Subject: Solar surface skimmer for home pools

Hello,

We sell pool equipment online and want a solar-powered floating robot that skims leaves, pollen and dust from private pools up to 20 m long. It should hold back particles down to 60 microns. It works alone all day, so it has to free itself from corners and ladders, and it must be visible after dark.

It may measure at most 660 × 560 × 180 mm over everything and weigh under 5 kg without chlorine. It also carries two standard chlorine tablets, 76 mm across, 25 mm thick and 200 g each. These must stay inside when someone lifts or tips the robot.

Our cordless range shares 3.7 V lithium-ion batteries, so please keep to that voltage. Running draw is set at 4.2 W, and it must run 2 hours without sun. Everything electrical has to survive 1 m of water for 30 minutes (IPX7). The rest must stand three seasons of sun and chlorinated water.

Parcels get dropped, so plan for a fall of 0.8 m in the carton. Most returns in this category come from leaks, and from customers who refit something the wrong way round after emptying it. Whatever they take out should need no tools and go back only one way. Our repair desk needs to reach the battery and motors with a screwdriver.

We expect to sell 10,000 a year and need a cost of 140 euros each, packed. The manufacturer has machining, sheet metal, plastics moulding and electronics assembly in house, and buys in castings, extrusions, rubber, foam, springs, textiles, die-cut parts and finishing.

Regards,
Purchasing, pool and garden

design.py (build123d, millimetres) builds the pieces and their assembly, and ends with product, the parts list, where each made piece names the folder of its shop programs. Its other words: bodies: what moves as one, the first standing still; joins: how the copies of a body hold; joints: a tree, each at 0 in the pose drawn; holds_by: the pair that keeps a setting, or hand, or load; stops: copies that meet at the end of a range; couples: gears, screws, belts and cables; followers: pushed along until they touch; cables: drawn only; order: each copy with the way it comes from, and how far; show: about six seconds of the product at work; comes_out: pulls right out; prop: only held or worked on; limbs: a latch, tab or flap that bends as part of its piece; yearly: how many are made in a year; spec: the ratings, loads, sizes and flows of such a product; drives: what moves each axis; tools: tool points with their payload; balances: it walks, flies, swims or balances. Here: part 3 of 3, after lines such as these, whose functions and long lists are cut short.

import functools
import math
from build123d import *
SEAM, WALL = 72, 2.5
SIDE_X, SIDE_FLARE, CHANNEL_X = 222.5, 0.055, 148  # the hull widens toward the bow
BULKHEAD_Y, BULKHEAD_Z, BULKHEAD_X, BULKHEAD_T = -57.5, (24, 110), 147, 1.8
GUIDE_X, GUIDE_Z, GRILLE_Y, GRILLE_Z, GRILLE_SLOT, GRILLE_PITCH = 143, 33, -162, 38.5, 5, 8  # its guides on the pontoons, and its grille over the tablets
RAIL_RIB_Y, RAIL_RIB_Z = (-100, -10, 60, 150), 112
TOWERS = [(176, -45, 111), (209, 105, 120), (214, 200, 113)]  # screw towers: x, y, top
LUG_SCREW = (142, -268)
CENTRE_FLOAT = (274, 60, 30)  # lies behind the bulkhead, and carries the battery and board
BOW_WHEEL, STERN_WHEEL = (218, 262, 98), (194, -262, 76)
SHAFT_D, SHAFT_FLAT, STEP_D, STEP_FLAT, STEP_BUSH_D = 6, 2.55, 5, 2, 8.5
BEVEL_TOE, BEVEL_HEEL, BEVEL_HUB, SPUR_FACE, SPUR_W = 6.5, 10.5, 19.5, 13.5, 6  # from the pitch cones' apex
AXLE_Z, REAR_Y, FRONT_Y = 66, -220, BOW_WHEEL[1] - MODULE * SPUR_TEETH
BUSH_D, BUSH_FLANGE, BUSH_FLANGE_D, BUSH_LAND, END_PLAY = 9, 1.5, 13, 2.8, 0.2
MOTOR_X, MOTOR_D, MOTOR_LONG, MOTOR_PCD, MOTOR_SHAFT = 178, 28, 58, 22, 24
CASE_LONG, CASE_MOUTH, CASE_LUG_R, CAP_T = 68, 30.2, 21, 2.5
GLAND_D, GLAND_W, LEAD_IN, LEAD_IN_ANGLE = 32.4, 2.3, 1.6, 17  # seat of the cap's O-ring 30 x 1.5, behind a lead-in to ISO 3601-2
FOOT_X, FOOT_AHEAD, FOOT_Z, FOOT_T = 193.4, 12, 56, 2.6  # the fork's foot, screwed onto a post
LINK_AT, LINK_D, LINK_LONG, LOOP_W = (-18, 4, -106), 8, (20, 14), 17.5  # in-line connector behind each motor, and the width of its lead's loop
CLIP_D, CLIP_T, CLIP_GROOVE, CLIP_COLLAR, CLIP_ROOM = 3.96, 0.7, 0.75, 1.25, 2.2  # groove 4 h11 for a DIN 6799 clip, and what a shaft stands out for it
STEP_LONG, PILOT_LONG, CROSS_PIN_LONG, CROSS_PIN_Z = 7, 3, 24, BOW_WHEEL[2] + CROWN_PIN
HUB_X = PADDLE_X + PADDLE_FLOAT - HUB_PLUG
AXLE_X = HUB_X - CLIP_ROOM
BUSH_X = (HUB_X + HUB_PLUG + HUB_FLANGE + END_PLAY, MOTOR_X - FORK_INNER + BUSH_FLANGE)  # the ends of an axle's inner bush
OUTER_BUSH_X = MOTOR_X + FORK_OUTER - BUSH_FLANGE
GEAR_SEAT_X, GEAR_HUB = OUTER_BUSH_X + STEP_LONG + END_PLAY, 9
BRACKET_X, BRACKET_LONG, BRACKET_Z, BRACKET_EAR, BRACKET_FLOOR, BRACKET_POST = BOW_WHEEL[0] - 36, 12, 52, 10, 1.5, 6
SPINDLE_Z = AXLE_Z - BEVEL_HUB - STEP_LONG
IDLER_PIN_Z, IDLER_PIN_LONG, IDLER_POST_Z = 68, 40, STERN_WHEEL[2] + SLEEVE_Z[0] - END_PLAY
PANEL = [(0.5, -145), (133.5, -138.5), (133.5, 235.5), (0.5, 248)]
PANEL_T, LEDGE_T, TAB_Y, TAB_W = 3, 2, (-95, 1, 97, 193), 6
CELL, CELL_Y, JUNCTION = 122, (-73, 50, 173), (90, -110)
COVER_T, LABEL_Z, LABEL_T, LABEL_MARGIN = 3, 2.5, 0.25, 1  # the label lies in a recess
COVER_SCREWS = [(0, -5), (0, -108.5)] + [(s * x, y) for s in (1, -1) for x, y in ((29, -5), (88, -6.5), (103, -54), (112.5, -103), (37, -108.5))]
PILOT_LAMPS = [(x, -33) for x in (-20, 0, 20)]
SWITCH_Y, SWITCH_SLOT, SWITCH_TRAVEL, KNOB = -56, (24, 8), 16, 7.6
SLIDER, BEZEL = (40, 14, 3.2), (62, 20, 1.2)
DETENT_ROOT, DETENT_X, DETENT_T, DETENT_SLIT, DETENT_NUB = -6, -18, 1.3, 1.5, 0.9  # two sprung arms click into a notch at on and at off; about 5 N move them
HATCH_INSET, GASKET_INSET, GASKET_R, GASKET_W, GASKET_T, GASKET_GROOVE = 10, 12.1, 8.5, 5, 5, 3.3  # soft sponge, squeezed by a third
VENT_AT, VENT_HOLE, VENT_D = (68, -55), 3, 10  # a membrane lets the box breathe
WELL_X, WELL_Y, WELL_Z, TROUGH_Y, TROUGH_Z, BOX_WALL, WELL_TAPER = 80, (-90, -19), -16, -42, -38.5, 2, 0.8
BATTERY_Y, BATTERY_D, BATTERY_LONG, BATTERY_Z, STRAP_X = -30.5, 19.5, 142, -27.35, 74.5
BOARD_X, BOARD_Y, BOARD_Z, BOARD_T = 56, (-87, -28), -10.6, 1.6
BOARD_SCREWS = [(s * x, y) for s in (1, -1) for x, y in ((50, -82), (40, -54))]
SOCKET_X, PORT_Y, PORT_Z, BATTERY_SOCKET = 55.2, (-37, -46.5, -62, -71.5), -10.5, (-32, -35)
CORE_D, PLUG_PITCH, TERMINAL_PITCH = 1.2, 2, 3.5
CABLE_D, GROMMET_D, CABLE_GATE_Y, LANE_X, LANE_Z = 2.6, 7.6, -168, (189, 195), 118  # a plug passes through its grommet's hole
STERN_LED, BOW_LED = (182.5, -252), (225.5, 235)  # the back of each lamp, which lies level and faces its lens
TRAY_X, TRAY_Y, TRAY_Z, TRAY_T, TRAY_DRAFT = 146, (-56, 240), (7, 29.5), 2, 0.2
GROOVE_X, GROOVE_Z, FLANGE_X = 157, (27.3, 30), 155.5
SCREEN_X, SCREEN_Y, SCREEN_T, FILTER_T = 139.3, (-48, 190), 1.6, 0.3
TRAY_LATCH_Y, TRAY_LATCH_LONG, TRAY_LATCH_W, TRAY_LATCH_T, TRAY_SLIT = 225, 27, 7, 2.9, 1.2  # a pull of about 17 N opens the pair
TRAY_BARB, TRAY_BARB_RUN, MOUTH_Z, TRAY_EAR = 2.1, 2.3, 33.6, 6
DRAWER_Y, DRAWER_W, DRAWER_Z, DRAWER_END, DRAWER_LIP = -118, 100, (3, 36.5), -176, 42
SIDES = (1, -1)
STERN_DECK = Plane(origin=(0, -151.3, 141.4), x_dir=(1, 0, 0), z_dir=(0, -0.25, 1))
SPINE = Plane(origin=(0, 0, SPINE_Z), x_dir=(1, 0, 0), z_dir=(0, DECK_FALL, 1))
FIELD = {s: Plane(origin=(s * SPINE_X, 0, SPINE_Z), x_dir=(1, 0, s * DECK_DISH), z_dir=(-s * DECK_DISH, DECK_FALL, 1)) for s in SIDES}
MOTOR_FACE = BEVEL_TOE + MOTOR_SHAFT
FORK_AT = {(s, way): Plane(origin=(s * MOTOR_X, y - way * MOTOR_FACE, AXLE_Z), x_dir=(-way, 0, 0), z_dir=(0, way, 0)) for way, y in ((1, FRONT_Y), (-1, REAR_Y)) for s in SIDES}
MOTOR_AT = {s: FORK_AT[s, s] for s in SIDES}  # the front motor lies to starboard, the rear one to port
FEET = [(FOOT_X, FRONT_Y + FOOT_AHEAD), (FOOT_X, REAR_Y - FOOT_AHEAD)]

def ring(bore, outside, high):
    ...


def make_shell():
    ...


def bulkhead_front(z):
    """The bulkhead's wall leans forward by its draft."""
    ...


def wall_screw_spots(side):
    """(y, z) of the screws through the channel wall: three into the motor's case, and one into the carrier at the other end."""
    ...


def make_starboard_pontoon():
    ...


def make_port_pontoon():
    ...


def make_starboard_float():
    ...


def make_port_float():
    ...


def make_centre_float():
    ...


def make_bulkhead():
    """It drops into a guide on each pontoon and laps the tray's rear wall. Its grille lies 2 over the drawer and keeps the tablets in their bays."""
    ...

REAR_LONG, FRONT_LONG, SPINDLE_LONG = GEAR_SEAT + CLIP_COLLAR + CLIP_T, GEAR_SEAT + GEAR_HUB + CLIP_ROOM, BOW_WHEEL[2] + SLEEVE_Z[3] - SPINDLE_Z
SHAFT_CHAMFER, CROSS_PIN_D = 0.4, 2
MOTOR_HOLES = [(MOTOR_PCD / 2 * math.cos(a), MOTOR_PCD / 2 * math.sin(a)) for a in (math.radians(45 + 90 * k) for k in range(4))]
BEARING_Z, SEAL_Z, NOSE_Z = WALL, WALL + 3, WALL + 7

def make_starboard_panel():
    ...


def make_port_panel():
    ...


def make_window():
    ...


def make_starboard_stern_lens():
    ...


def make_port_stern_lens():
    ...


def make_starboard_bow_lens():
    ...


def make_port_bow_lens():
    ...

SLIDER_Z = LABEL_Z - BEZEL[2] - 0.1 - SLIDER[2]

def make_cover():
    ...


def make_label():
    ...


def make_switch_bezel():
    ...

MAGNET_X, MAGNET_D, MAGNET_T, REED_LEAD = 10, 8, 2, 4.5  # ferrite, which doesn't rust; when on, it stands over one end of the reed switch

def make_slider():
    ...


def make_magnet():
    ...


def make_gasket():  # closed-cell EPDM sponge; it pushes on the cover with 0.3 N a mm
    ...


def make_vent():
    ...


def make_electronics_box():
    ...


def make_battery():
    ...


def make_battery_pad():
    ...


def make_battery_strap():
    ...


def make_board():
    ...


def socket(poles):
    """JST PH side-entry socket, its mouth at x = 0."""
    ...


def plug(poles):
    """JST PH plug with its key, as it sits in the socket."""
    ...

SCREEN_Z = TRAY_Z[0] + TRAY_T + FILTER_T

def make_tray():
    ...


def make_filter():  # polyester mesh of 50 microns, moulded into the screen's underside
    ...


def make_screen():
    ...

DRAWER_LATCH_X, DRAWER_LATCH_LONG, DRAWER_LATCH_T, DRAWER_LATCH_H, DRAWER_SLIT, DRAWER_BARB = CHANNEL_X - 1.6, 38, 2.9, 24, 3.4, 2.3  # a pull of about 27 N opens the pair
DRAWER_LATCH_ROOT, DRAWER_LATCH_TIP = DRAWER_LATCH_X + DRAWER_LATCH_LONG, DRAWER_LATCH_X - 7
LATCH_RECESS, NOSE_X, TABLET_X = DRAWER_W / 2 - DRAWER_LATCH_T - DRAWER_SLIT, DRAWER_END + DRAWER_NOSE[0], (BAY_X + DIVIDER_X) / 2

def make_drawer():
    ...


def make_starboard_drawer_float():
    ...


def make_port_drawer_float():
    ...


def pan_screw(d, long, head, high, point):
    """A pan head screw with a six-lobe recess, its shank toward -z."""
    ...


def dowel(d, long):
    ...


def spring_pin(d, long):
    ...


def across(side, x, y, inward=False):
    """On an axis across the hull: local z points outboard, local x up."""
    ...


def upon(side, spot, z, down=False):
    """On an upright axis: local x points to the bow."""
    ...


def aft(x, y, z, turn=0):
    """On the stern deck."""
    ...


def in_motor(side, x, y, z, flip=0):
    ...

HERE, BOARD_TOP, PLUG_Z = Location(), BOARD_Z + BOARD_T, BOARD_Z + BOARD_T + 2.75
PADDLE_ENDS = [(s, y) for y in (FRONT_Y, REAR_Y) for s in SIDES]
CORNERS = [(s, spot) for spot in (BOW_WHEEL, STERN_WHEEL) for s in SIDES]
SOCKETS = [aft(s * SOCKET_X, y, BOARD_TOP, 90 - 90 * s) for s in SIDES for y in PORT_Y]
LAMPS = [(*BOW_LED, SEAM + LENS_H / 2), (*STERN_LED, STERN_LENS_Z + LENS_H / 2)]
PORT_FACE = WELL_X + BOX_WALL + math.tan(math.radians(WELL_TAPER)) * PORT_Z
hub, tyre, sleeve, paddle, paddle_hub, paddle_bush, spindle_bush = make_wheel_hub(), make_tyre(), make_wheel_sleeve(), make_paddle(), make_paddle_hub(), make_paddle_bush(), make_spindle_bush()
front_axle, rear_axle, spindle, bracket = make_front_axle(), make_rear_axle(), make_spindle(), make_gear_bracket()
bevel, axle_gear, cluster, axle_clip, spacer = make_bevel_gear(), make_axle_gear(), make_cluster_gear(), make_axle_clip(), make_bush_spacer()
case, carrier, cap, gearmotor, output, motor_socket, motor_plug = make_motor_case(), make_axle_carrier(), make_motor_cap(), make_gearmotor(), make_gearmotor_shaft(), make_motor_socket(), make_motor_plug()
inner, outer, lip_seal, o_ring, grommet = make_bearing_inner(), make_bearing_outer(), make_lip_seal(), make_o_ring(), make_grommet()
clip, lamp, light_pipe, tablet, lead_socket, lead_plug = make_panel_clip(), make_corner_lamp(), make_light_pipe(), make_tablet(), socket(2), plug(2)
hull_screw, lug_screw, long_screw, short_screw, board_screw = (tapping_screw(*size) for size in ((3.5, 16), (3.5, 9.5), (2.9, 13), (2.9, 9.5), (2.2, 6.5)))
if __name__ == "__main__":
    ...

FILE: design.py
    motor_screw, washer, gear_pin, idler_pin, cross_pin = pan_screw(3, 8, 5.6, 2.4, 0), ring(3.2, 7, 0.5), dowel(SHAFT_D, 30), dowel(SHAFT_D, IDLER_PIN_LONG), spring_pin(CROSS_PIN_D, CROSS_PIN_LONG)
    assembly = Compound(children=[
        HERE * make_starboard_pontoon(),  # Starboard pontoon-1
        HERE * make_port_pontoon(),  # Port pontoon-1
        HERE * make_shell(),  # Shell-1
        HERE * make_starboard_float(),  # Starboard float-1
        HERE * make_port_float(),  # Port float-1
        HERE * make_bulkhead(),  # Bulkhead-1
        Location((0, bulkhead_front(GRILLE_Z) - 1.5 * BULKHEAD_T - CENTRE_FLOAT[1] / 2, GRILLE_Z + BULKHEAD_T)) * make_centre_float(),  # Centre float-1
        *[upon(s, (x, y), z - WALL, True) * hull_screw for s in SIDES for x, y, z in TOWERS],  # Hull screw
        *[upon(s, LUG_SCREW, SEAM - WALL, True) * lug_screw for s in SIDES],  # Lug screw
        *[across(1, 0, y) * paddle for y in (FRONT_Y, REAR_Y)],  # Paddle
        *[across(s, HUB_X, y) * paddle_hub for s, y in PADDLE_ENDS],  # Paddle hub
        *[across(s, BUSH_X[1], y, True) * paddle_bush for s, y in PADDLE_ENDS],  # Paddle bush
        *[across(s, AXLE_X, FRONT_Y) * front_axle for s in SIDES],  # Front axle
        *[across(s, AXLE_X, REAR_Y) * rear_axle for s in SIDES],  # Rear axle
        *[across(s, AXLE_X + CLIP_COLLAR, y) * axle_clip for s, y in PADDLE_ENDS],  # Axle clip
        *[across(s, AXLE_X + (FRONT_LONG if y > 0 else REAR_LONG) - CLIP_COLLAR - CLIP_T, y) * axle_clip for s, y in PADDLE_ENDS],  # Axle clip
        *[across(s, MOTOR_X, y) * bevel for s, y in ((1, FRONT_Y), (-1, REAR_Y))],  # Bevel gear
        *[upon(s, BOW_WHEEL, AXLE_Z) * bevel for s in SIDES],  # Bevel gear
        *[across(s, GEAR_SEAT_X, FRONT_Y) * axle_gear for s in SIDES],  # Axle gear
        *[across(s, *BOW_WHEEL[:2]) * cluster for s in SIDES],  # Cluster gear
        *[across(s, BRACKET_X, BOW_WHEEL[1]) * bracket for s in SIDES],  # Gear bracket
        *[across(s, BRACKET_X + BRACKET_FLOOR, BOW_WHEEL[1]) * gear_pin for s in SIDES],  # Gear pin
        *[upon(s, (BRACKET_X + BRACKET_LONG / 2, BOW_WHEEL[1] + e * BRACKET_EAR), BRACKET_Z + WALL) * short_screw for s in SIDES for e in SIDES],  # Bracket screw
        *[upon(s, BOW_WHEEL, SPINDLE_Z) * spindle for s in SIDES],  # Spindle
        *[upon(s, BOW_WHEEL, CROSS_PIN_Z) * Location((-CROSS_PIN_LONG / 2, 0, 0), (0, 90, 0)) * cross_pin for s in SIDES],  # Cross pin
        *[across(s, OUTER_BUSH_X, y) * spindle_bush for s, y in PADDLE_ENDS],  # Spindle bush
        *[upon(s, BOW_WHEEL, AXLE_Z - BEVEL_HUB - END_PLAY, True) * spindle_bush for s in SIDES],  # Spindle bush
        *[upon(s, STERN_WHEEL, IDLER_PIN_Z) * idler_pin for s in SIDES],  # Idler pin
        *[upon(s, spot, spot[2]) * hub for s, spot in CORNERS],  # Wheel hub
        *[upon(s, spot, spot[2]) * tyre for s, spot in CORNERS],  # Tyre
        *[upon(s, spot, spot[2]) * sleeve for s, spot in CORNERS],  # Wheel sleeve
        *[FORK_AT[s, -s].location * carrier for s in SIDES],  # Axle carrier
        *[across(s, BUSH_X[1] + END_PLAY, y) * spacer for s, y in ((1, REAR_Y), (-1, FRONT_Y))],  # Bush spacer
        *[in_motor(s, 0, 0, 0) * case for s in SIDES],  # Motor case
        *[in_motor(s, 0, 0, 0) * gearmotor for s in SIDES],  # Gearmotor
        *[in_motor(s, 0, 0, 0) * output for s in SIDES],  # Gearmotor shaft
        *[in_motor(s, 0, 0, BEARING_Z) * inner for s in SIDES],  # Bearing inner ring
        *[in_motor(s, 0, 0, BEARING_Z) * outer for s in SIDES],  # Bearing outer ring
        *[in_motor(s, 0, 0, SEAL_Z) * lip_seal for s in SIDES],  # Lip seal
        *[in_motor(s, 0, 0, MOTOR_FACE) * bevel for s in SIDES],  # Bevel gear
        *[in_motor(s, x, y, WALL) * washer for s in SIDES for x, y in MOTOR_HOLES],  # Sealing washer
        *[in_motor(s, x, y, WALL + 0.5) * motor_screw for s in SIDES for x, y in MOTOR_HOLES],  # Motor screw
        *[in_motor(s, 0, 0, LEAD_IN + GLAND_W / 2 - CASE_LONG) * o_ring for s in SIDES],  # O-ring
        *[in_motor(s, 0, 0, -CASE_LONG) * cap for s in SIDES],  # Motor cap
        *[in_motor(s, 0, e * CASE_LUG_R, -CASE_LONG - CAP_T, 180) * short_screw for s in SIDES for e in SIDES],  # Cap screw
        *[in_motor(s, 0, 0, -CASE_LONG - CAP_T) * grommet for s in SIDES],  # Grommet
        *[in_motor(s, *LINK_AT) * motor_socket for s in SIDES],  # Motor socket
        *[in_motor(s, *LINK_AT[:2], LINK_AT[2] - LINK_LONG[0]) * motor_plug for s in SIDES],  # Motor plug
        *[Plane(origin=(s * (CHANNEL_X + 0.5), y, z), z_dir=(-s, 0, 0)).location * short_screw for s in SIDES for y, z in wall_screw_spots(s)],  # Case screw
        *[upon(s, spot, FOOT_Z + FOOT_T) * short_screw for s in SIDES for spot in FEET],  # Foot screw
        FIELD[1].location * make_starboard_panel(),  # Starboard panel-1
        FIELD[-1].location * make_port_panel(),  # Port panel-1
        *[FIELD[s].location * Location((0, y, 0), (90, 90 - 90 * s, 0)) * clip for s in SIDES for y in TAB_Y],  # Panel clip
        SPINE.location * make_window(),  # Window-1
        HERE * make_starboard_bow_lens(),  # Starboard bow lens-1
        HERE * make_port_bow_lens(),  # Port bow lens-1
        HERE * make_starboard_stern_lens(),  # Starboard stern lens-1
        HERE * make_port_stern_lens(),  # Port stern lens-1
        *[Plane(origin=(s * x, y, z), z_dir=(0, math.copysign(1, y), 0)).location * lamp for x, y, z in LAMPS for s in SIDES],  # Corner lamp
        aft(0, 0, 0) * make_electronics_box(),  # Electronics box-1
        *[STERN_DECK.location * Location((s * PORT_FACE, y, PORT_Z), (0, -90 * s, 90)) * grommet for s in SIDES for y in PORT_Y],  # Grommet
        aft(*VENT_AT, WELL_Z) * make_vent(),  # Vent-1
        aft(0, BATTERY_Y, TROUGH_Z) * make_battery_pad(),  # Battery pad-1
        aft(0, BATTERY_Y, BATTERY_Z) * make_battery(),  # Battery-1
        aft(0, BATTERY_Y, BATTERY_Z + BATTERY_D / 2) * make_battery_strap(),  # Battery strap-1
        *[aft(s * STRAP_X, BATTERY_Y, BATTERY_Z + BATTERY_D / 2 + WALL) * short_screw for s in SIDES],  # Strap screw
        aft(0, 0, BOARD_Z) * make_board(),  # Control board-1
        *[aft(x, y, BOARD_TOP) * board_screw for x, y in BOARD_SCREWS],  # Board screw
        *[place * lead_socket for place in SOCKETS],  # Lead socket
        *[place * lead_plug for place in SOCKETS],  # Lead plug
        aft(*BATTERY_SOCKET, BOARD_TOP, 180) * socket(3),  # Battery socket-1
        aft(*BATTERY_SOCKET, BOARD_TOP, 180) * plug(3),  # Battery plug-1
        aft(0, 0, -(GASKET_GROOVE + GASKET_T) / 2) * make_gasket(),  # Gasket-1
        aft(0, 0, 0) * make_cover(),  # Control cover-1
        *[aft(x, y, 0) * light_pipe for x, y in PILOT_LAMPS],  # Light pipe
        aft(SWITCH_TRAVEL / 2, SWITCH_Y, SLIDER_Z) * make_slider(),  # Slider-1
        aft(SWITCH_TRAVEL / 2 + MAGNET_X, SWITCH_Y, SLIDER_Z) * make_magnet(),  # Magnet-1
        aft(0, SWITCH_Y, LABEL_Z - BEZEL[2]) * make_switch_bezel(),  # Switch bezel-1
        aft(0, 0, LABEL_Z) * make_label(),  # Label-1
        *[aft(x, y, COVER_T - 0.6) * washer for x, y in COVER_SCREWS],  # Cover washer
        *[aft(x, y, COVER_T - 0.1) * long_screw for x, y in COVER_SCREWS],  # Cover screw
        HERE * make_tray(),  # Debris tray-1
        Location((0, 0, SCREEN_Z - FILTER_T)) * make_filter(),  # Filter-1
        Location((0, 0, SCREEN_Z)) * make_screen(),  # Screen-1
        Location((0, DRAWER_Y, 0)) * make_drawer(),  # Tablet drawer-1
        Location((0, DRAWER_Y, DRAWER_Z[1] - 2)) * make_starboard_drawer_float(),  # Starboard drawer float-1
        Location((0, DRAWER_Y, DRAWER_Z[1] - 2)) * make_port_drawer_float(),  # Port drawer float-1
        *[Location((s * TABLET_X, DRAWER_Y, DRAWER_Z[0] + 2)) * tablet for s in SIDES],  # Tablet
    ])


# ---------------------------------------------------------------- the product

def n(name, *numbers):
    return [f"{name}-{k}" for k in numbers]


def some(name, count, group=0):
    """The copies of one group, where each group has count of them."""
    return n(name, *range(group * count + 1, (group + 1) * count + 1))


def put(copies, way=None, travel=40, **more):
    return {"put": [copies] if isinstance(copies, str) else copies, **({"from": list(way), "travel": travel} if way else {}), **more}


def made(name, material, finish, **more):
    return {name: {"folder": name.lower().replace(" ", "_"), "material": material, "finish": finish, **more}}


def stainless(size):
    return {"bought": size, "material": "stainless steel 316", "finish": "stainless steel"}


def limb(name, of, at, axis, bend, *box):
    return {"name": name, "of": of, "at": list(at), "axis": list(axis), "range": [0, bend], "box": [list(map(min, box)), list(map(max, box))]}


def lead(corners, terminals, colours=("red", "black"), parted=6, grommet=(), beside=STERN_DECK.y_dir):
    """The cores of one lead, side by side from their plug through these corners to terminals that stand this vector apart.
    They keep the plug's pitch for the first points (parted), through the box's grommet; grommet: how far before their end they pass another."""
    points, terminals = [Vector(p) for p in corners], Vector(terminals)
    ways = [(b - a).normalized() for a, b in zip(points, points[1:])]
    through = [(points[0], ways[0], beside * PLUG_PITCH)]
    for p, u, v in zip(points[1:], ways, ways[1:]):
        back = CABLE_D * max(3.2 * math.tan(math.radians(u.get_angle(v)) / 2), 1.2)
        through.append((p - u * back, u, beside * (PLUG_PITCH if len(through) < parted else CORE_D)))
        beside = beside - (u + v) * (beside.dot(v) / (1 + u.dot(v)))
        through.append((p + v * back, v, beside * (PLUG_PITCH if len(through) < parted else CORE_D)))
    terminals *= math.copysign(1, terminals.dot(beside))
    through += [(points[-1] - ways[-1] * before, ways[-1], terminals.normalized() * PLUG_PITCH) for before in grommet]
    through.append((points[-1], ways[-1], terminals))
    return [{"d": CORE_D, "finish": f"{colour} rubber", "through": [["hull", list(p + step * (k - (len(colours) - 1) / 2)), list(way)] for p, way, step in through]} for k, colour in enumerate(colours)]

def harness(s):
    """The four twin leads of one side, each from its plug out through its grommet, and the motor's own lead from its connector."""
    at, side = lambda *p: tuple(STERN_DECK.from_local_coords(p)), lambda points: [(s * x, y, z) for x, y, z in points]
    start = lambda y: [at(SOCKET_X + 2, y, PLUG_Z), at(SOCKET_X + 5.5, y, PLUG_Z), at(WELL_X - 7, y, PORT_Z)]
    gate = lambda y, x, z: [at(x, y, PORT_Z), (x, CABLE_GATE_Y, z)]
    box = [tuple(FIELD[1].from_local_coords((JUNCTION[0], JUNCTION[1] - back, -PANEL_T - 4.5))) for back in (34, 12)]
    x, z, loop = MOTOR_X - LINK_AT[0], AXLE_Z + LINK_AT[1], RAIL_RIB_Z - 12
    tail, bend = (MOTOR_AT[s].from_local_coords((0, 0, LINK_AT[2] - sum(LINK_LONG) - back)).Y for back in (0, 9))
    # The motor's lead lies in a loose loop over the foam, long enough to lift the top by 200 and reach the connector
    if s > 0:
        motor = [(LANE_X[0], CABLE_GATE_Y, LANE_Z), (LANE_X[0], RAIL_RIB_Y[2] + 12, LANE_Z), (x - LOOP_W, 95, loop), (x - LOOP_W, 170, loop), (x, 170, loop)]
    else:
        motor = [(x - 2 * LOOP_W, CABLE_GATE_Y, LANE_Z), (x - 2 * LOOP_W, -150, loop), (x - 2 * LOOP_W, -70, loop), (x - LOOP_W, -70, loop), (x - LOOP_W, -150, loop), (x, -150, loop)]
    bow = [(LANE_X[1], CABLE_GATE_Y, LANE_Z + 5), (LANE_X[1], RAIL_RIB_Y[0] - 15, LANE_Z), (LANE_X[1], RAIL_RIB_Y[-1] + 15, LANE_Z), (BOW_LED[0] - 1.5, 184, 93), (BOW_LED[0], 215, LAMPS[0][2]), LAMPS[0]]
    stern = [(STERN_LED[0], CABLE_GATE_Y, LANE_Z - 6), (STERN_LED[0], STERN_LED[1] + 27, LAMPS[1][2]), LAMPS[1]]
    pigtail = [MOTOR_AT[s].from_local_coords(p) for p in (LINK_AT, (*LINK_AT[:2], LINK_AT[2] + 8), (0, 0, -CASE_LONG - 10), (0, 0, -MOTOR_LONG - 3))]
    pitch, poles = (PLUG_PITCH, 0, 0), STERN_DECK.y_dir * s  # from pin 1 to pin 2 of this side's sockets
    return [*lead(side(start(PORT_Y[0]) + [at(100, PORT_Y[0], PORT_Z), at(104, -14, -12), *box]), (3, 0, 0), beside=poles),
            *lead(side(start(PORT_Y[1]) + gate(PORT_Y[1], 122, LANE_Z + 5) + bow), pitch, beside=poles),
            *lead(side(start(PORT_Y[2]) + gate(PORT_Y[2], 128, LANE_Z) + motor + [(x, bend, loop), (x, bend, z), (x, tail, z)]), pitch),
            *lead(side(start(PORT_Y[3]) + gate(PORT_Y[3], 134, LANE_Z - 6) + stern), pitch, beside=poles),
            *lead(pigtail, (TERMINAL_PITCH, 0, 0), parted=0, grommet=(11, 5), beside=Vector(1, 0, 0))]


def battery_lead():
    (x, y), turn = BATTERY_SOCKET, (-58, BATTERY_Y + 7)
    corners = [(x - 2, y, PLUG_Z), (x - 7, y, PLUG_Z), (*turn, PLUG_Z), (*turn, BATTERY_Z + BATTERY_D / 2 - 1.2)]
    return lead([STERN_DECK.from_local_coords(p) for p in corners], STERN_DECK.y_dir * CORE_D, ("red", "black", "white"), parted=1, beside=-STERN_DECK.y_dir)


def axle_steps(j):
    """Fills the fork at one of the four paddle ends: both bushes from inside, the mitre gear or the spacer, and the axle through them all."""
    s, y = PADDLE_ENDS[j - 1]
    k, front = 1 if s > 0 else 2, y > 0
    mouth = [0, math.copysign(20, y), 0]
    return [put(f"Paddle bush-{j}", path=[[10.3 * s, 0, 0], mouth]), put(f"Spindle bush-{j}", path=[[-5.6 * s, 0, 0], mouth]),
            put(f"Bevel gear-{k}" if front == (s > 0) else f"Bush spacer-{k}", mouth, 25), put(f"@stub {j}", (-s, 0, 0), 70), *([] if front else [put(f"Axle clip-{j + 4}", UPWARD, 10)])]


def pontoon_steps(k, s, name):
    """One pontoon is finished on the bench, with nothing in the way of a driver."""
    nose, tail, driven, idle = (0, s, 0), (0, -s, 0), *((1, 3) if s > 0 else (4, 2))
    return [*({"group": f"stub {j}", "steps": [put(f"{axle}-{k}"), put(f"Paddle hub-{j}", (-s, 0, 0), 22), put(f"Axle clip-{j}", UPWARD, 10)]} for j, axle in ((k, "Front axle"), (k + 2, "Rear axle"))),
            {"group": f"cap {k}", "steps": [put(f"Motor cap-{k}"), put(f"Grommet-{k}", tail, 10), put(f"O-ring-{k}", nose, 10)]},
            {"group": f"motor unit {k}", "steps": [
                put(f"Motor case-{k}"), put(n("Bearing inner ring", k) + n("Bearing outer ring", k), nose, 50),
                # A tube through the empty seal seat backs the inner ring while the shaft is pressed in; the seal follows on a sleeve over the shaft's flat
                put(n("Gearmotor", k) + n("Gearmotor shaft", k), tail, 100), put(f"Lip seal-{k}", nose, 50), put(some("Sealing washer", 4, k - 1), nose, 50), put(some("Motor screw", 4, k - 1), nose, 55),
                put(f"Bevel gear-{k + 4}", nose, 40), put(f"@cap {k}", tail, 15), put(some("Cap screw", 2, k - 1), tail, 15), *axle_steps(driven)]},
            {"group": f"carrier {k}", "steps": [put(f"Axle carrier-{k}"), *axle_steps(idle)]},
            {"group": f"spindle {k}", "steps": [put(f"Spindle-{k}"), put(f"Cross pin-{k}", (0, 1, 0), 20), put(f"Bevel gear-{k + 2}", DOWNWARD, 25)]},
            {"group": f"cluster {k}", "steps": [put(f"Gear bracket-{k}"), put(f"Gear pin-{k}", (s, 0, 0), 15), put(f"Cluster gear-{k}", (s, 0, 0), 22)]},
            {"group": f"connector {k}", "steps": [put(f"Motor socket-{k}"), put(f"Motor plug-{k}", tail, 10)]},
            {"group": f"pontoon {k}", "steps": [
                put(f"{name} pontoon-1"), put(f"{name} float-1", UPWARD, 130), put([f"Idler pin-{k}", f"Spindle bush-{k + 4}"], UPWARD, 90),
                put(f"@spindle {k}", UPWARD, 90), put(f"@cluster {k}", UPWARD, 80), put(some("Bracket screw", 2, k - 1), UPWARD, 80),
                put(f"@motor unit {k}", UPWARD, 90), put(f"@carrier {k}", UPWARD, 90), put(some("Case screw", 4, k - 1), (-s, 0, 0), 30), put(some("Foot screw", 2, k - 1), UPWARD, 85),
                put(f"Axle gear-{k}", path=[[(GEAR_HUB + CLIP_ROOM + 0.5) * s, 0, 0], [0, 0, 90]]), put(f"Axle clip-{k + 4}", UPWARD, 70)]}]


WHITE, GREY, BLACK, NATURAL = "white plastic", "#8b9094 plastic", "black plastic", "#e8e4d8 plastic"
GEARMOTOR = "DC gear motor 28 mm, brushed, 3.7 V 2 W, 60:1, 100 rpm, 6 mm D shaft"
BEARING = "stainless ball bearing SMR106-2RS, 6 x 10 x 3"
UPWARD, DOWNWARD, NORMAL = (0, 0, 1), (0, 0, -1), tuple(STERN_DECK.z_dir)
NAMED = list(zip((1, 2), SIDES, ("Starboard", "Port")))
LENSES = [f"{name} {end} lens-1" for end in ("bow", "stern") for _, _, name in NAMED]
DRAWER_FLOATS = [f"{name} drawer float-1" for _, _, name in NAMED]
SWITCH_AT = list(STERN_DECK.from_local_coords((SWITCH_TRAVEL / 2, SWITCH_Y, 0)))
TRAY_BEND, DRAWER_BEND, DETENT_BEND = 4, 3.4, 4
LATCHES = {"starboard tray latch": "Starboard pontoon-1", "port tray latch": "Port pontoon-1", "fore drawer latch": "Starboard pontoon-1", "aft drawer latch": "Starboard pontoon-1",
           "fore detent": "Control cover-1", "aft detent": "Control cover-1"}  # and what each rides on
CONNECTOR = "half of a two-pole in-line connector IP67, 3 A, moulded onto its lead"

product = {
    "name": "Solar pool surface skimmer",
    "yearly": 10000,
    "pieces": {
        **made("Shell", "ASA", WHITE), **made("Starboard pontoon", "ASA", GREY), **made("Port pontoon", "ASA", GREY), **made("Bulkhead", "ASA", BLACK),
        **made("Starboard float", "foam", "white foam"), **made("Port float", "foam", "white foam"), **made("Centre float", "foam", "dark grey foam"),
        # Hubs, bushes and gears are polyolefins, which chlorine doesn't crack
        **made("Paddle", "ASA", BLACK), **made("Paddle hub", "PP-GF30", BLACK), **made("Paddle bush", "HDPE", BLACK), **made("Spindle bush", "HDPE", BLACK), **made("Wheel sleeve", "HDPE", BLACK), **made("Bush spacer", "HDPE", BLACK),
        **made("Front axle", "stainless steel 316", "stainless steel"), **made("Rear axle", "stainless steel 316", "stainless steel"), **made("Spindle", "stainless steel 316", "stainless steel"),
        **made("Bevel gear", "PP-GF30", NATURAL), **made("Axle gear", "PP-GF30", NATURAL), **made("Cluster gear", "PP-GF30", NATURAL),
        **made("Gear bracket", "PP-GF30", BLACK), **made("Wheel hub", "PP", BLACK), **made("Tyre", "TPE", "black rubber"),
        **made("Motor case", "ASA", GREY), **made("Axle carrier", "ASA", GREY), **made("Motor cap", "ASA", GREY), **made("Panel clip", "acetal (POM)", BLACK), **made("Window", "PC", "clear"),
        **{name: entry for copy in LENSES for name, entry in made(copy[:-2], "PC", "clear").items()},
        **made("Electronics box", "ASA", WHITE), **made("Battery pad", "foam", "dark grey foam"), **made("Battery strap", "ASA", WHITE), **made("Control board", "FR4", "green"),
        **made("Gasket", "foam", "dark grey foam"), **made("Control cover", "PC", WHITE), **made("Light pipe", "PC", "clear"), **made("Slider", "ASA", BLACK),
        **made("Switch bezel", "PC", BLACK), **made("Label", "PET", "#1554a8 plastic"),
        **made("Debris tray", "PP", BLACK), **made("Filter", "fabric", "light grey fabric"), **made("Screen", "PP", WHITE, flexible=True), **made("Tablet drawer", "PP", BLACK),
        **made("Starboard drawer float", "foam", "dark grey foam"), **made("Port drawer float", "foam", "dark grey foam"),
        **{f"{name} panel": {"bought": f"solar panel 9 V 6 W, polymer-faced laminate with potted junction box, {name.lower()} outline", "material": "FR4", "finish": "#0e0f1a plastic", "grams": 240} for _, _, name in NAMED},
        "Gearmotor": {"bought": GEARMOTOR, "material": "steel", "finish": "zinc steel", "grams": 150,
                      "threads": [{"male": False, "d": 3, "pitch": 0.5, "from": [x, y, 0], "to": [x, y, -7]} for x, y in MOTOR_HOLES]},
        "Gearmotor shaft": {**stainless(GEARMOTOR), "grams": 7},
        "Bearing inner ring": stainless(BEARING), "Bearing outer ring": stainless(BEARING),
        "Lip seal": {"bought": "radial lip seal 6 x 11 x 4, greased", "material": "rubber NBR", "finish": "black rubber"},
        "O-ring": {"bought": "ORING 30x1.5", "material": "rubber EPDM", "finish": "black rubber"},
        "Grommet": {"bought": "two-hole wire seal for 1.2 mm cores in a 7.6 mm hole", "material": "silicone", "finish": "black rubber"},
        "Battery": {"bought": "lithium-ion battery pack 3.7 V 5.2 Ah, two 18650 cells in parallel, with protection board and thermistor", "material": "PVC", "finish": "#2a6fd0 plastic", "grams": 100},
        "Corner lamp": {"bought": "blue LED 3 mm, 3 V 20 mA, potted on its lead, IP67", "material": "epoxy", "finish": "#3a6cff plastic", "grams": 0.5},
        "Magnet": {"bought": f"ferrite disc magnet {MAGNET_D} x {MAGNET_T}", "material": "ferrite", "finish": "dark grey plastic", "grams": 0.5},
        "Vent": {"bought": f"self-adhesive vent membrane {VENT_D} mm, ePTFE on a polyester backing, IP67", "material": "PET", "finish": WHITE},
        **{f"Motor {half}": {"bought": f"{half} {CONNECTOR}", "material": "PVC", "finish": BLACK} for half in ("socket", "plug")},
        **{f"{use} {half}": {"bought": f"JST PH {poles}-pole {half}, 2 A", "material": "PA6", "finish": NATURAL} for use, poles in (("Lead", 2), ("Battery", 3)) for half in ("socket", "plug")},
        "Gear pin": stainless("ISO2338 6x30"), "Idler pin": stainless(f"ISO2338 6x{IDLER_PIN_LONG}"), "Cross pin": stainless(f"slotted spring pin ISO 8752, 2 x {CROSS_PIN_LONG}"), "Axle clip": stainless("DIN6799 4"),
        "Hull screw": stainless("TAPPING 3.5x16"), "Lug screw": stainless("TAPPING 3.5x9.5"), "Board screw": stainless("TAPPING 2.2x6.5"),
        "Motor screw": stainless("ISO7045 M3x8"),  # bought with a thread-locking patch
        "Cover screw": stainless("TAPPING 2.9x13"), **{f"{use} screw": stainless("TAPPING 2.9x9.5") for use in ("Case", "Foot", "Bracket", "Cap", "Strap")},
        "Cover washer": stainless("ISO7089 M3"), "Sealing washer": {"bought": "polyethylene sealing washer M3, 3.2 x 7 x 0.5", "material": "HDPE", "finish": WHITE},
        "Tablet": {"bought": "3 inch chlorine tablet", "material": "pressed trichlor", "finish": WHITE, "grams": 200, "prop": True},
    },
    "bodies": {
        "hull": ["Starboard pontoon-1", "Port pontoon-1", "Shell-1"],
        "front paddle": ["Paddle-1", "Bevel gear-1", *some("Paddle hub", 2), *some("Front axle", 2), *some("Axle gear", 2), *n("Axle clip", 1, 2, 5, 6), "Bush spacer-2"],
        "rear paddle": ["Paddle-2", "Bevel gear-2", *some("Paddle hub", 2, 1), *some("Rear axle", 2), *n("Axle clip", 3, 4, 7, 8), "Bush spacer-1"],
        **{f"{end} motor": [f"Gearmotor shaft-{k}", f"Bevel gear-{k + 4}", f"Bearing inner ring-{k}"] for k, end in ((1, "front"), (2, "rear"))},
        **{f"{name.lower()} cluster": [f"Cluster gear-{k}"] for k, _, name in NAMED},
        **{f"{name.lower()} bow wheel": [f"Spindle-{k}", f"Bevel gear-{k + 2}", f"Cross pin-{k}", f"Wheel hub-{k}", f"Tyre-{k}"] for k, _, name in NAMED},
        **{f"{name.lower()} stern wheel": [f"Wheel hub-{k + 2}", f"Tyre-{k + 2}"] for k, _, name in NAMED},
        "tray": ["Debris tray-1", "Filter-1", "Screen-1"],
        "drawer": ["Tablet drawer-1", *DRAWER_FLOATS, *some("Tablet", 2)],
        "switch": ["Slider-1", "Magnet-1"],
    },
    "joins": [
        # Hubs, gears, pins and bushes are light push fits: flats drive them, and shoulders, clips and their neighbours shut them in
        *([f"Tyre-{j}", f"Wheel hub-{j}", "overmould"] for j in range(1, 5)),
        ["Bevel gear-1", "Front axle-1", "press"], ["Bevel gear-2", "Rear axle-2", "press"],
        *([a, b, "press"] for k, _, name in NAMED for a, b in (
            (f"Front axle-{k}", f"Paddle hub-{k}"), (f"Rear axle-{k}", f"Paddle hub-{k + 2}"), (f"Axle gear-{k}", f"Front axle-{k}"), (f"Bevel gear-{k + 2}", f"Spindle-{k}"),
            (f"Cross pin-{k}", f"Spindle-{k}"), (f"Gear pin-{k}", f"Gear bracket-{k}"), (f"Idler pin-{k}", f"{name} pontoon-1"), (f"Spindle bush-{k + 4}", f"{name} pontoon-1"),
            (f"Motor plug-{k}", f"Motor socket-{k}"), (f"Bevel gear-{k + 4}", f"Gearmotor shaft-{k}"), (f"Bearing inner ring-{k}", f"Gearmotor shaft-{k}"),
            (f"Bearing outer ring-{k}", f"Motor case-{k}"), (f"Lip seal-{k}", f"Motor case-{k}"), (f"Grommet-{k}", f"Motor cap-{k}"))),
        *([f"{bush}-{j}", holder, "press"] for j, holder in enumerate(("Motor case-1", "Axle carrier-2", "Axle carrier-1", "Motor case-2"), 1) for bush in ("Paddle bush", "Spindle bush")),
        *([copy, "Shell-1", "press"] for copy in some("Wheel sleeve", 4)), ["Centre float-1", "Bulkhead-1", "glue"],
        *(join for k, _, name in NAMED for join in ([f"{name} float-1", f"{name} pontoon-1", "glue"], [f"Motor socket-{k}", f"{name} float-1", "clamp"])),
        *([copy, "Shell-1", "snap"] for copy in ("Window-1", *some("Panel clip", 8))),
        *([f"Axle clip-{k + 2 * j}", f"{end} axle-{k}", "snap"] for j, end in enumerate(("Front", "Rear", "Front", "Rear")) for k in (1, 2)),
        *([copy, "Shell-1", "glue"] for copy in (*LENSES, "Electronics box-1")),
        *([f"Corner lamp-{k}", copy, "glue"] for k, copy in enumerate(LENSES, 1)),
        *([f"Grommet-{k}", "Electronics box-1", "press"] for k in range(3, 11)),
        *([copy, "Control board-1", "solder"] for copy in ("Battery socket-1", *some("Lead socket", 8))),
        *([f"Lead plug-{k}", f"Lead socket-{k}", "press"] for k in range(1, 9)), ["Battery plug-1", "Battery socket-1", "press"],  # friction-lock plugs, which pull out by hand
        *([copy, "Control cover-1", "glue"] for copy in ("Label-1", "Switch bezel-1", *some("Light pipe", 3))),
        ["Battery pad-1", "Electronics box-1", "glue"], ["Battery pad-1", "Battery-1", "glue"], ["Vent-1", "Electronics box-1", "glue"], ["Magnet-1", "Slider-1", "glue"],
        ["Screen-1", "Filter-1", "overmould"], ["Screen-1", "Debris tray-1", "snap"],  # bowed by hand, it springs flat under six lugs
        *([copy, "Tablet drawer-1", "press"] for copy in DRAWER_FLOATS), *([copy, "Tablet drawer-1", "rests"] for copy in some("Tablet", 2)),
    ],
    "joints": [
        *({"name": f"{end} paddle", "type": "hinge", "on": "hull", "moves": f"{end} paddle", "at": [0, y, AXLE_Z], "axis": [-1, 0, 0]} for end, y in (("rear", REAR_Y), ("front", FRONT_Y))),
        *({"name": f"{end} motor", "type": "hinge", "on": "hull", "moves": f"{end} motor", "at": list(MOTOR_AT[s].origin), "axis": [0, 1, 0]} for end, s in (("rear", -1), ("front", 1))),
        *({"name": f"{name.lower()} {part}", "type": "hinge", "on": "hull", "moves": f"{name.lower()} {part}", "at": [s * x, y, z], "axis": axis} for _, s, name in NAMED for part, (x, y, z), axis in (
            ("cluster", (BOW_WHEEL[0] - SPUR_FACE, BOW_WHEEL[1], AXLE_Z), [1, 0, 0]), ("bow wheel", BOW_WHEEL, [0, 0, -s]), ("stern wheel", STERN_WHEEL, [0, 0, -s]))),
        {"name": "tray", "type": "slide", "on": "hull", "moves": "tray", "at": [0, TRAY_Y[1], TRAY_Z[1]], "axis": [0, 1, 0], "range": [0, 300], "comes_out": True},
        {"name": "drawer", "type": "slide", "on": "hull", "moves": "drawer", "at": [CHANNEL_X, DRAWER_Y, DRAWER_Z[1] / 2], "axis": [1, 0, 0], "range": [0, 395], "comes_out": True},
        {"name": "switch", "type": "slide", "on": "hull", "moves": "switch", "at": SWITCH_AT, "axis": [1, 0, 0], "range": [-SWITCH_TRAVEL, 0], "holds_by": ["Slider-1", "Control cover-1"]},
    ],
    "limbs": [
        *(limb(f"{name.lower()} tray latch", "Debris tray-1", (s * (FLANGE_X - TRAY_LATCH_W / 2), TRAY_LATCH_Y - TRAY_LATCH_LONG, TRAY_Z[1] - TRAY_LATCH_T / 2), (-1, 0, 0), TRAY_BEND,
               (s * (FLANGE_X - TRAY_LATCH_W - 0.5), s * (FLANGE_X + 1)), (TRAY_LATCH_Y - TRAY_LATCH_LONG, TRAY_LATCH_Y + 4), (TRAY_Z[1] - TRAY_LATCH_T - 1, TRAY_Z[1] + TRAY_BARB + 1)) for _, s, name in NAMED),
        *(limb(f"{end} drawer latch", "Tablet drawer-1", (DRAWER_LATCH_ROOT, DRAWER_Y + s * (DRAWER_W - DRAWER_LATCH_T) / 2, DRAWER_Z[1] - DRAWER_LATCH_H / 2), (0, 0, s), DRAWER_BEND,
               (DRAWER_LATCH_TIP - 1, DRAWER_LATCH_ROOT - 0.2), (s * (LATCH_RECESS + 1), s * (DRAWER_W / 2 + DRAWER_BARB + 1)), (DRAWER_Z[1] - DRAWER_LATCH_H - 1, DRAWER_Z[1] + 1)) for end, s in (("fore", 1), ("aft", -1))),
        *(limb(f"{end} detent", "Slider-1", STERN_DECK.from_local_coords((SWITCH_TRAVEL / 2 + DETENT_ROOT, SWITCH_Y + s * (SLIDER[1] - DETENT_T) / 2, SLIDER_Z + SLIDER[2] / 2)), STERN_DECK.z_dir * s, DETENT_BEND,
               (-SLIDER[0] / 2 - 1, DETENT_ROOT), (s * (SLIDER[1] / 2 - DETENT_T - 0.5), s * (SLIDER[1] / 2 + DETENT_NUB + 1)), (-1, SLIDER[2] + 1)) for end, s in (("fore", 1), ("aft", -1))),
    ],
    "followers": [{"joint": name, "between": [name, track], "toward": -1} for name, track in LATCHES.items()],
    "stops": [{"joint": "tray", "at": 0, "between": ["Debris tray-1", "Starboard pontoon-1"]}, {"joint": "drawer", "at": 0, "between": ["Tablet drawer-1", "Port pontoon-1"]},
              *({"joint": "switch", "at": at, "between": ["Slider-1", "Control cover-1"]} for at in (-SWITCH_TRAVEL, 0))],
    "couples": [
        *({"follows": f"{end} motor", "drive": f"{end} paddle", "ratio": 1, "between": [f"Bevel gear-{k + 4}", f"Bevel gear-{k}"]} for k, end in ((1, "front"), (2, "rear"))),
        *({"follows": f"{name.lower()} cluster", "drive": "front paddle", "ratio": 1, "between": [f"Cluster gear-{k}", f"Axle gear-{k}"]} for k, _, name in NAMED),
        *({"follows": f"{name.lower()} bow wheel", "drive": f"{name.lower()} cluster", "ratio": 1, "between": [f"Bevel gear-{k + 2}", f"Cluster gear-{k}"]} for k, _, name in NAMED),
    ],
    "drives": [{"joint": f"{end} paddle", "by": [f"Gearmotor-{k}", f"Gearmotor shaft-{k}"], "rated": 0.1, "peak": 0.18, "speed": 600} for k, end in ((2, "rear"), (1, "front"))],  # the peak is at the controller's limit of 1 A
    "tools": [{"on": "Tablet drawer-1", "at": [0, DRAWER_Y, DRAWER_Z[1] / 2], "payload_kg": 0.4}],
    "balances": True,  # it floats on its foam, with the pontoons flooded; it draws 60 mm at the stern and 63 at the front paddle with two tablets, and 6 less on the lightest foam
    # Rails. PV: 9 V, 1.3 A, from the two panels through J2 and J6 and a diode each, into the charger U1.
    # VBAT: 3.7 V, 2 A at most, from U1 and from the battery on BT1 (plus, minus, thermistor) through fuse F1; it feeds the controller U2, the lamps and, through Q2, the motors' rail VM.
    # U2 reads the thermistor. Under 0 and over 45 C it opens Q11, which stops the charge and leaves the panels driving the motors.
    # Front motor: bridge Q7 to Q10, J4, starboard lead 3. Rear motor: bridge Q3 to Q6, J8, port lead 3. Each draws 0.5 A; a shunt tells U2 of a jam, and it holds the current to 1 A and backs that paddle out.
    # Corner lamps: 4 x 10 mA through Q1, J3, J5, J7 and J9, leads 2 and 4 of each side. The slider's magnet closes reed switch SW1, which turns VM on.
    # Plugs: red (plus) on pin 1, black on pin 2, and the thermistor's white core on pin 3 of BT1. Only J8 has red on pin 2, as the rear motor faces the other way.
    "cables": [*harness(1), *harness(-1), *battery_lead()],
    "order": [
        *(step for named in NAMED for step in pontoon_steps(*named)),
        *({"group": f"wheel {j}", "steps": [put(f"Wheel hub-{j}"), put(f"Tyre-{j}", in_place="poured")]} for j in range(1, 5)),  # injected round the hub
        *({"group": f"lamp {k}", "steps": [put(copy), put(f"Corner lamp-{k}", UPWARD, 12)]} for k, copy in enumerate(LENSES, 1)),
        {"group": "board", "steps": [put("Control board-1"), put(["Battery socket-1", *some("Lead socket", 8)], NORMAL, 10)]},
        {"group": "box", "steps": [
            put("Electronics box-1"), put(["Vent-1", "Battery pad-1"], NORMAL, 45), put("Battery-1", NORMAL, 45),
            put("Battery strap-1", NORMAL, 25), put(some("Strap screw", 2), NORMAL, 30), put("@board", NORMAL, 15), put(some("Board screw", 4), NORMAL, 20)]},
        {"group": "slider", "steps": [put("Slider-1"), put("Magnet-1", -STERN_DECK.z_dir, 8)]},
        {"group": "cover", "steps": [put("Control cover-1"), put(some("Light pipe", 3), -STERN_DECK.z_dir, 15), put("@slider", NORMAL, 10), put("Switch bezel-1", NORMAL, 12), put("Label-1", NORMAL, 12)]},
        {"group": "top", "steps": [
            put("Shell-1"), *(put(f"@lamp {k}", DOWNWARD, 45) for k in range(1, 5)),
            *(step for k, s, _ in NAMED for step in (put(f"@wheel {k}", (s, 0.9, 0), 80), put(f"@wheel {k + 2}", DOWNWARD, 35))), put(some("Wheel sleeve", 4), DOWNWARD, 65),
            *(put(f"{name} panel-1", turn={"at": list(FIELD[s].from_local_coords((s * PANEL[1][0], 0, -PANEL_T))), "axis": list(FIELD[s].y_dir * s), "angle": 3},
                  path=[list(FIELD[s].x_dir * -3.2 * s + FIELD[s].z_dir * 0.2), [0, 0, 40]]) for _, s, name in NAMED),
            *(put(some("Panel clip", 4, k - 1), FIELD[s].z_dir, 15) for k, s, _ in NAMED), put("Window-1", SPINE.z_dir, 15), put("@box", -STERN_DECK.z_dir, 90),
            # Each lead's plug goes through its port and into its socket, and the grommet that rides on the lead is pressed in behind it
            *(step for k, s, _ in NAMED for step in (put(some("Lead plug", 4, k - 1), path=[[6 * s, 0, 0], [15 * v for v in NORMAL]]), put(n("Grommet", *range(4 * k - 1, 4 * k + 3)), path=[[6 * s, 0, 0], [0, 0, -70]]))),
            put("Battery plug-1", path=[[-6, 0, 0], [15 * v for v in NORMAL]]), put("Gasket-1", NORMAL, 10),
            put("@cover", NORMAL, 20), put(some("Cover washer", 12), NORMAL, 10), put(some("Cover screw", 12), NORMAL, 20)]},
        {"group": "bulkhead", "steps": [put("Bulkhead-1"), put("Centre float-1", UPWARD, 75)]},
        {"group": "screen", "steps": [put("Filter-1"), put("Screen-1", in_place="poured")]},  # injected over the mesh
        {"group": "tray", "steps": [put("Debris tray-1"), put("@screen", UPWARD, 30)]},
        {"group": "drawer", "steps": [put("Tablet drawer-1"), put(DRAWER_FLOATS, DOWNWARD, 40), put(some("Tablet", 2), UPWARD, 40)]},
        put("@pontoon 1"), put(some("Paddle", 2), (-1, 0, 0), 30), put("@pontoon 2", (-1, 0, 0), 30), put("@bulkhead", UPWARD, 110),  # in a spacing jig, until the shell joins them
        *(put(f"@connector {k}", UPWARD, 70) for k in (1, 2)),  # plugged while the top hangs over the hull
        put("@top", UPWARD, 130), put(some("Hull screw", 6), DOWNWARD, 140), put(some("Lug screw", 2), DOWNWARD, 90),
        put("@tray", (0, 1, 0), 350), put("@drawer", (1, 0, 0), 420),
    ],
    "show": [
        {"move": {"switch": -SWITCH_TRAVEL}, "seconds": 0.3}, {"move": {"switch": 0}, "light": True, "seconds": 0.3},
        {"move": {"rear paddle": 1440, "front paddle": 1440, "starboard stern wheel": 540}, "seconds": 2.4, "steady": True},  # the pool's wall turns the stern wheels
        {"move": {"rear paddle": 720, "front paddle": 1800, "port stern wheel": -270}, "seconds": 1.2, "steady": True},
        {"move": {"tray": 200, "drawer": 260}, "seconds": 1}, {"move": {"tray": 0, "drawer": 0}, "seconds": 1},
    ],
    "spec": {"size": [510, 595, 160], "grams": 4340 + 2 * 200, "volts": 3.7, "watts": 4.2, "run_hours": 2},  # dry mass and two tablets; the battery's volts, while the panels give 9
}
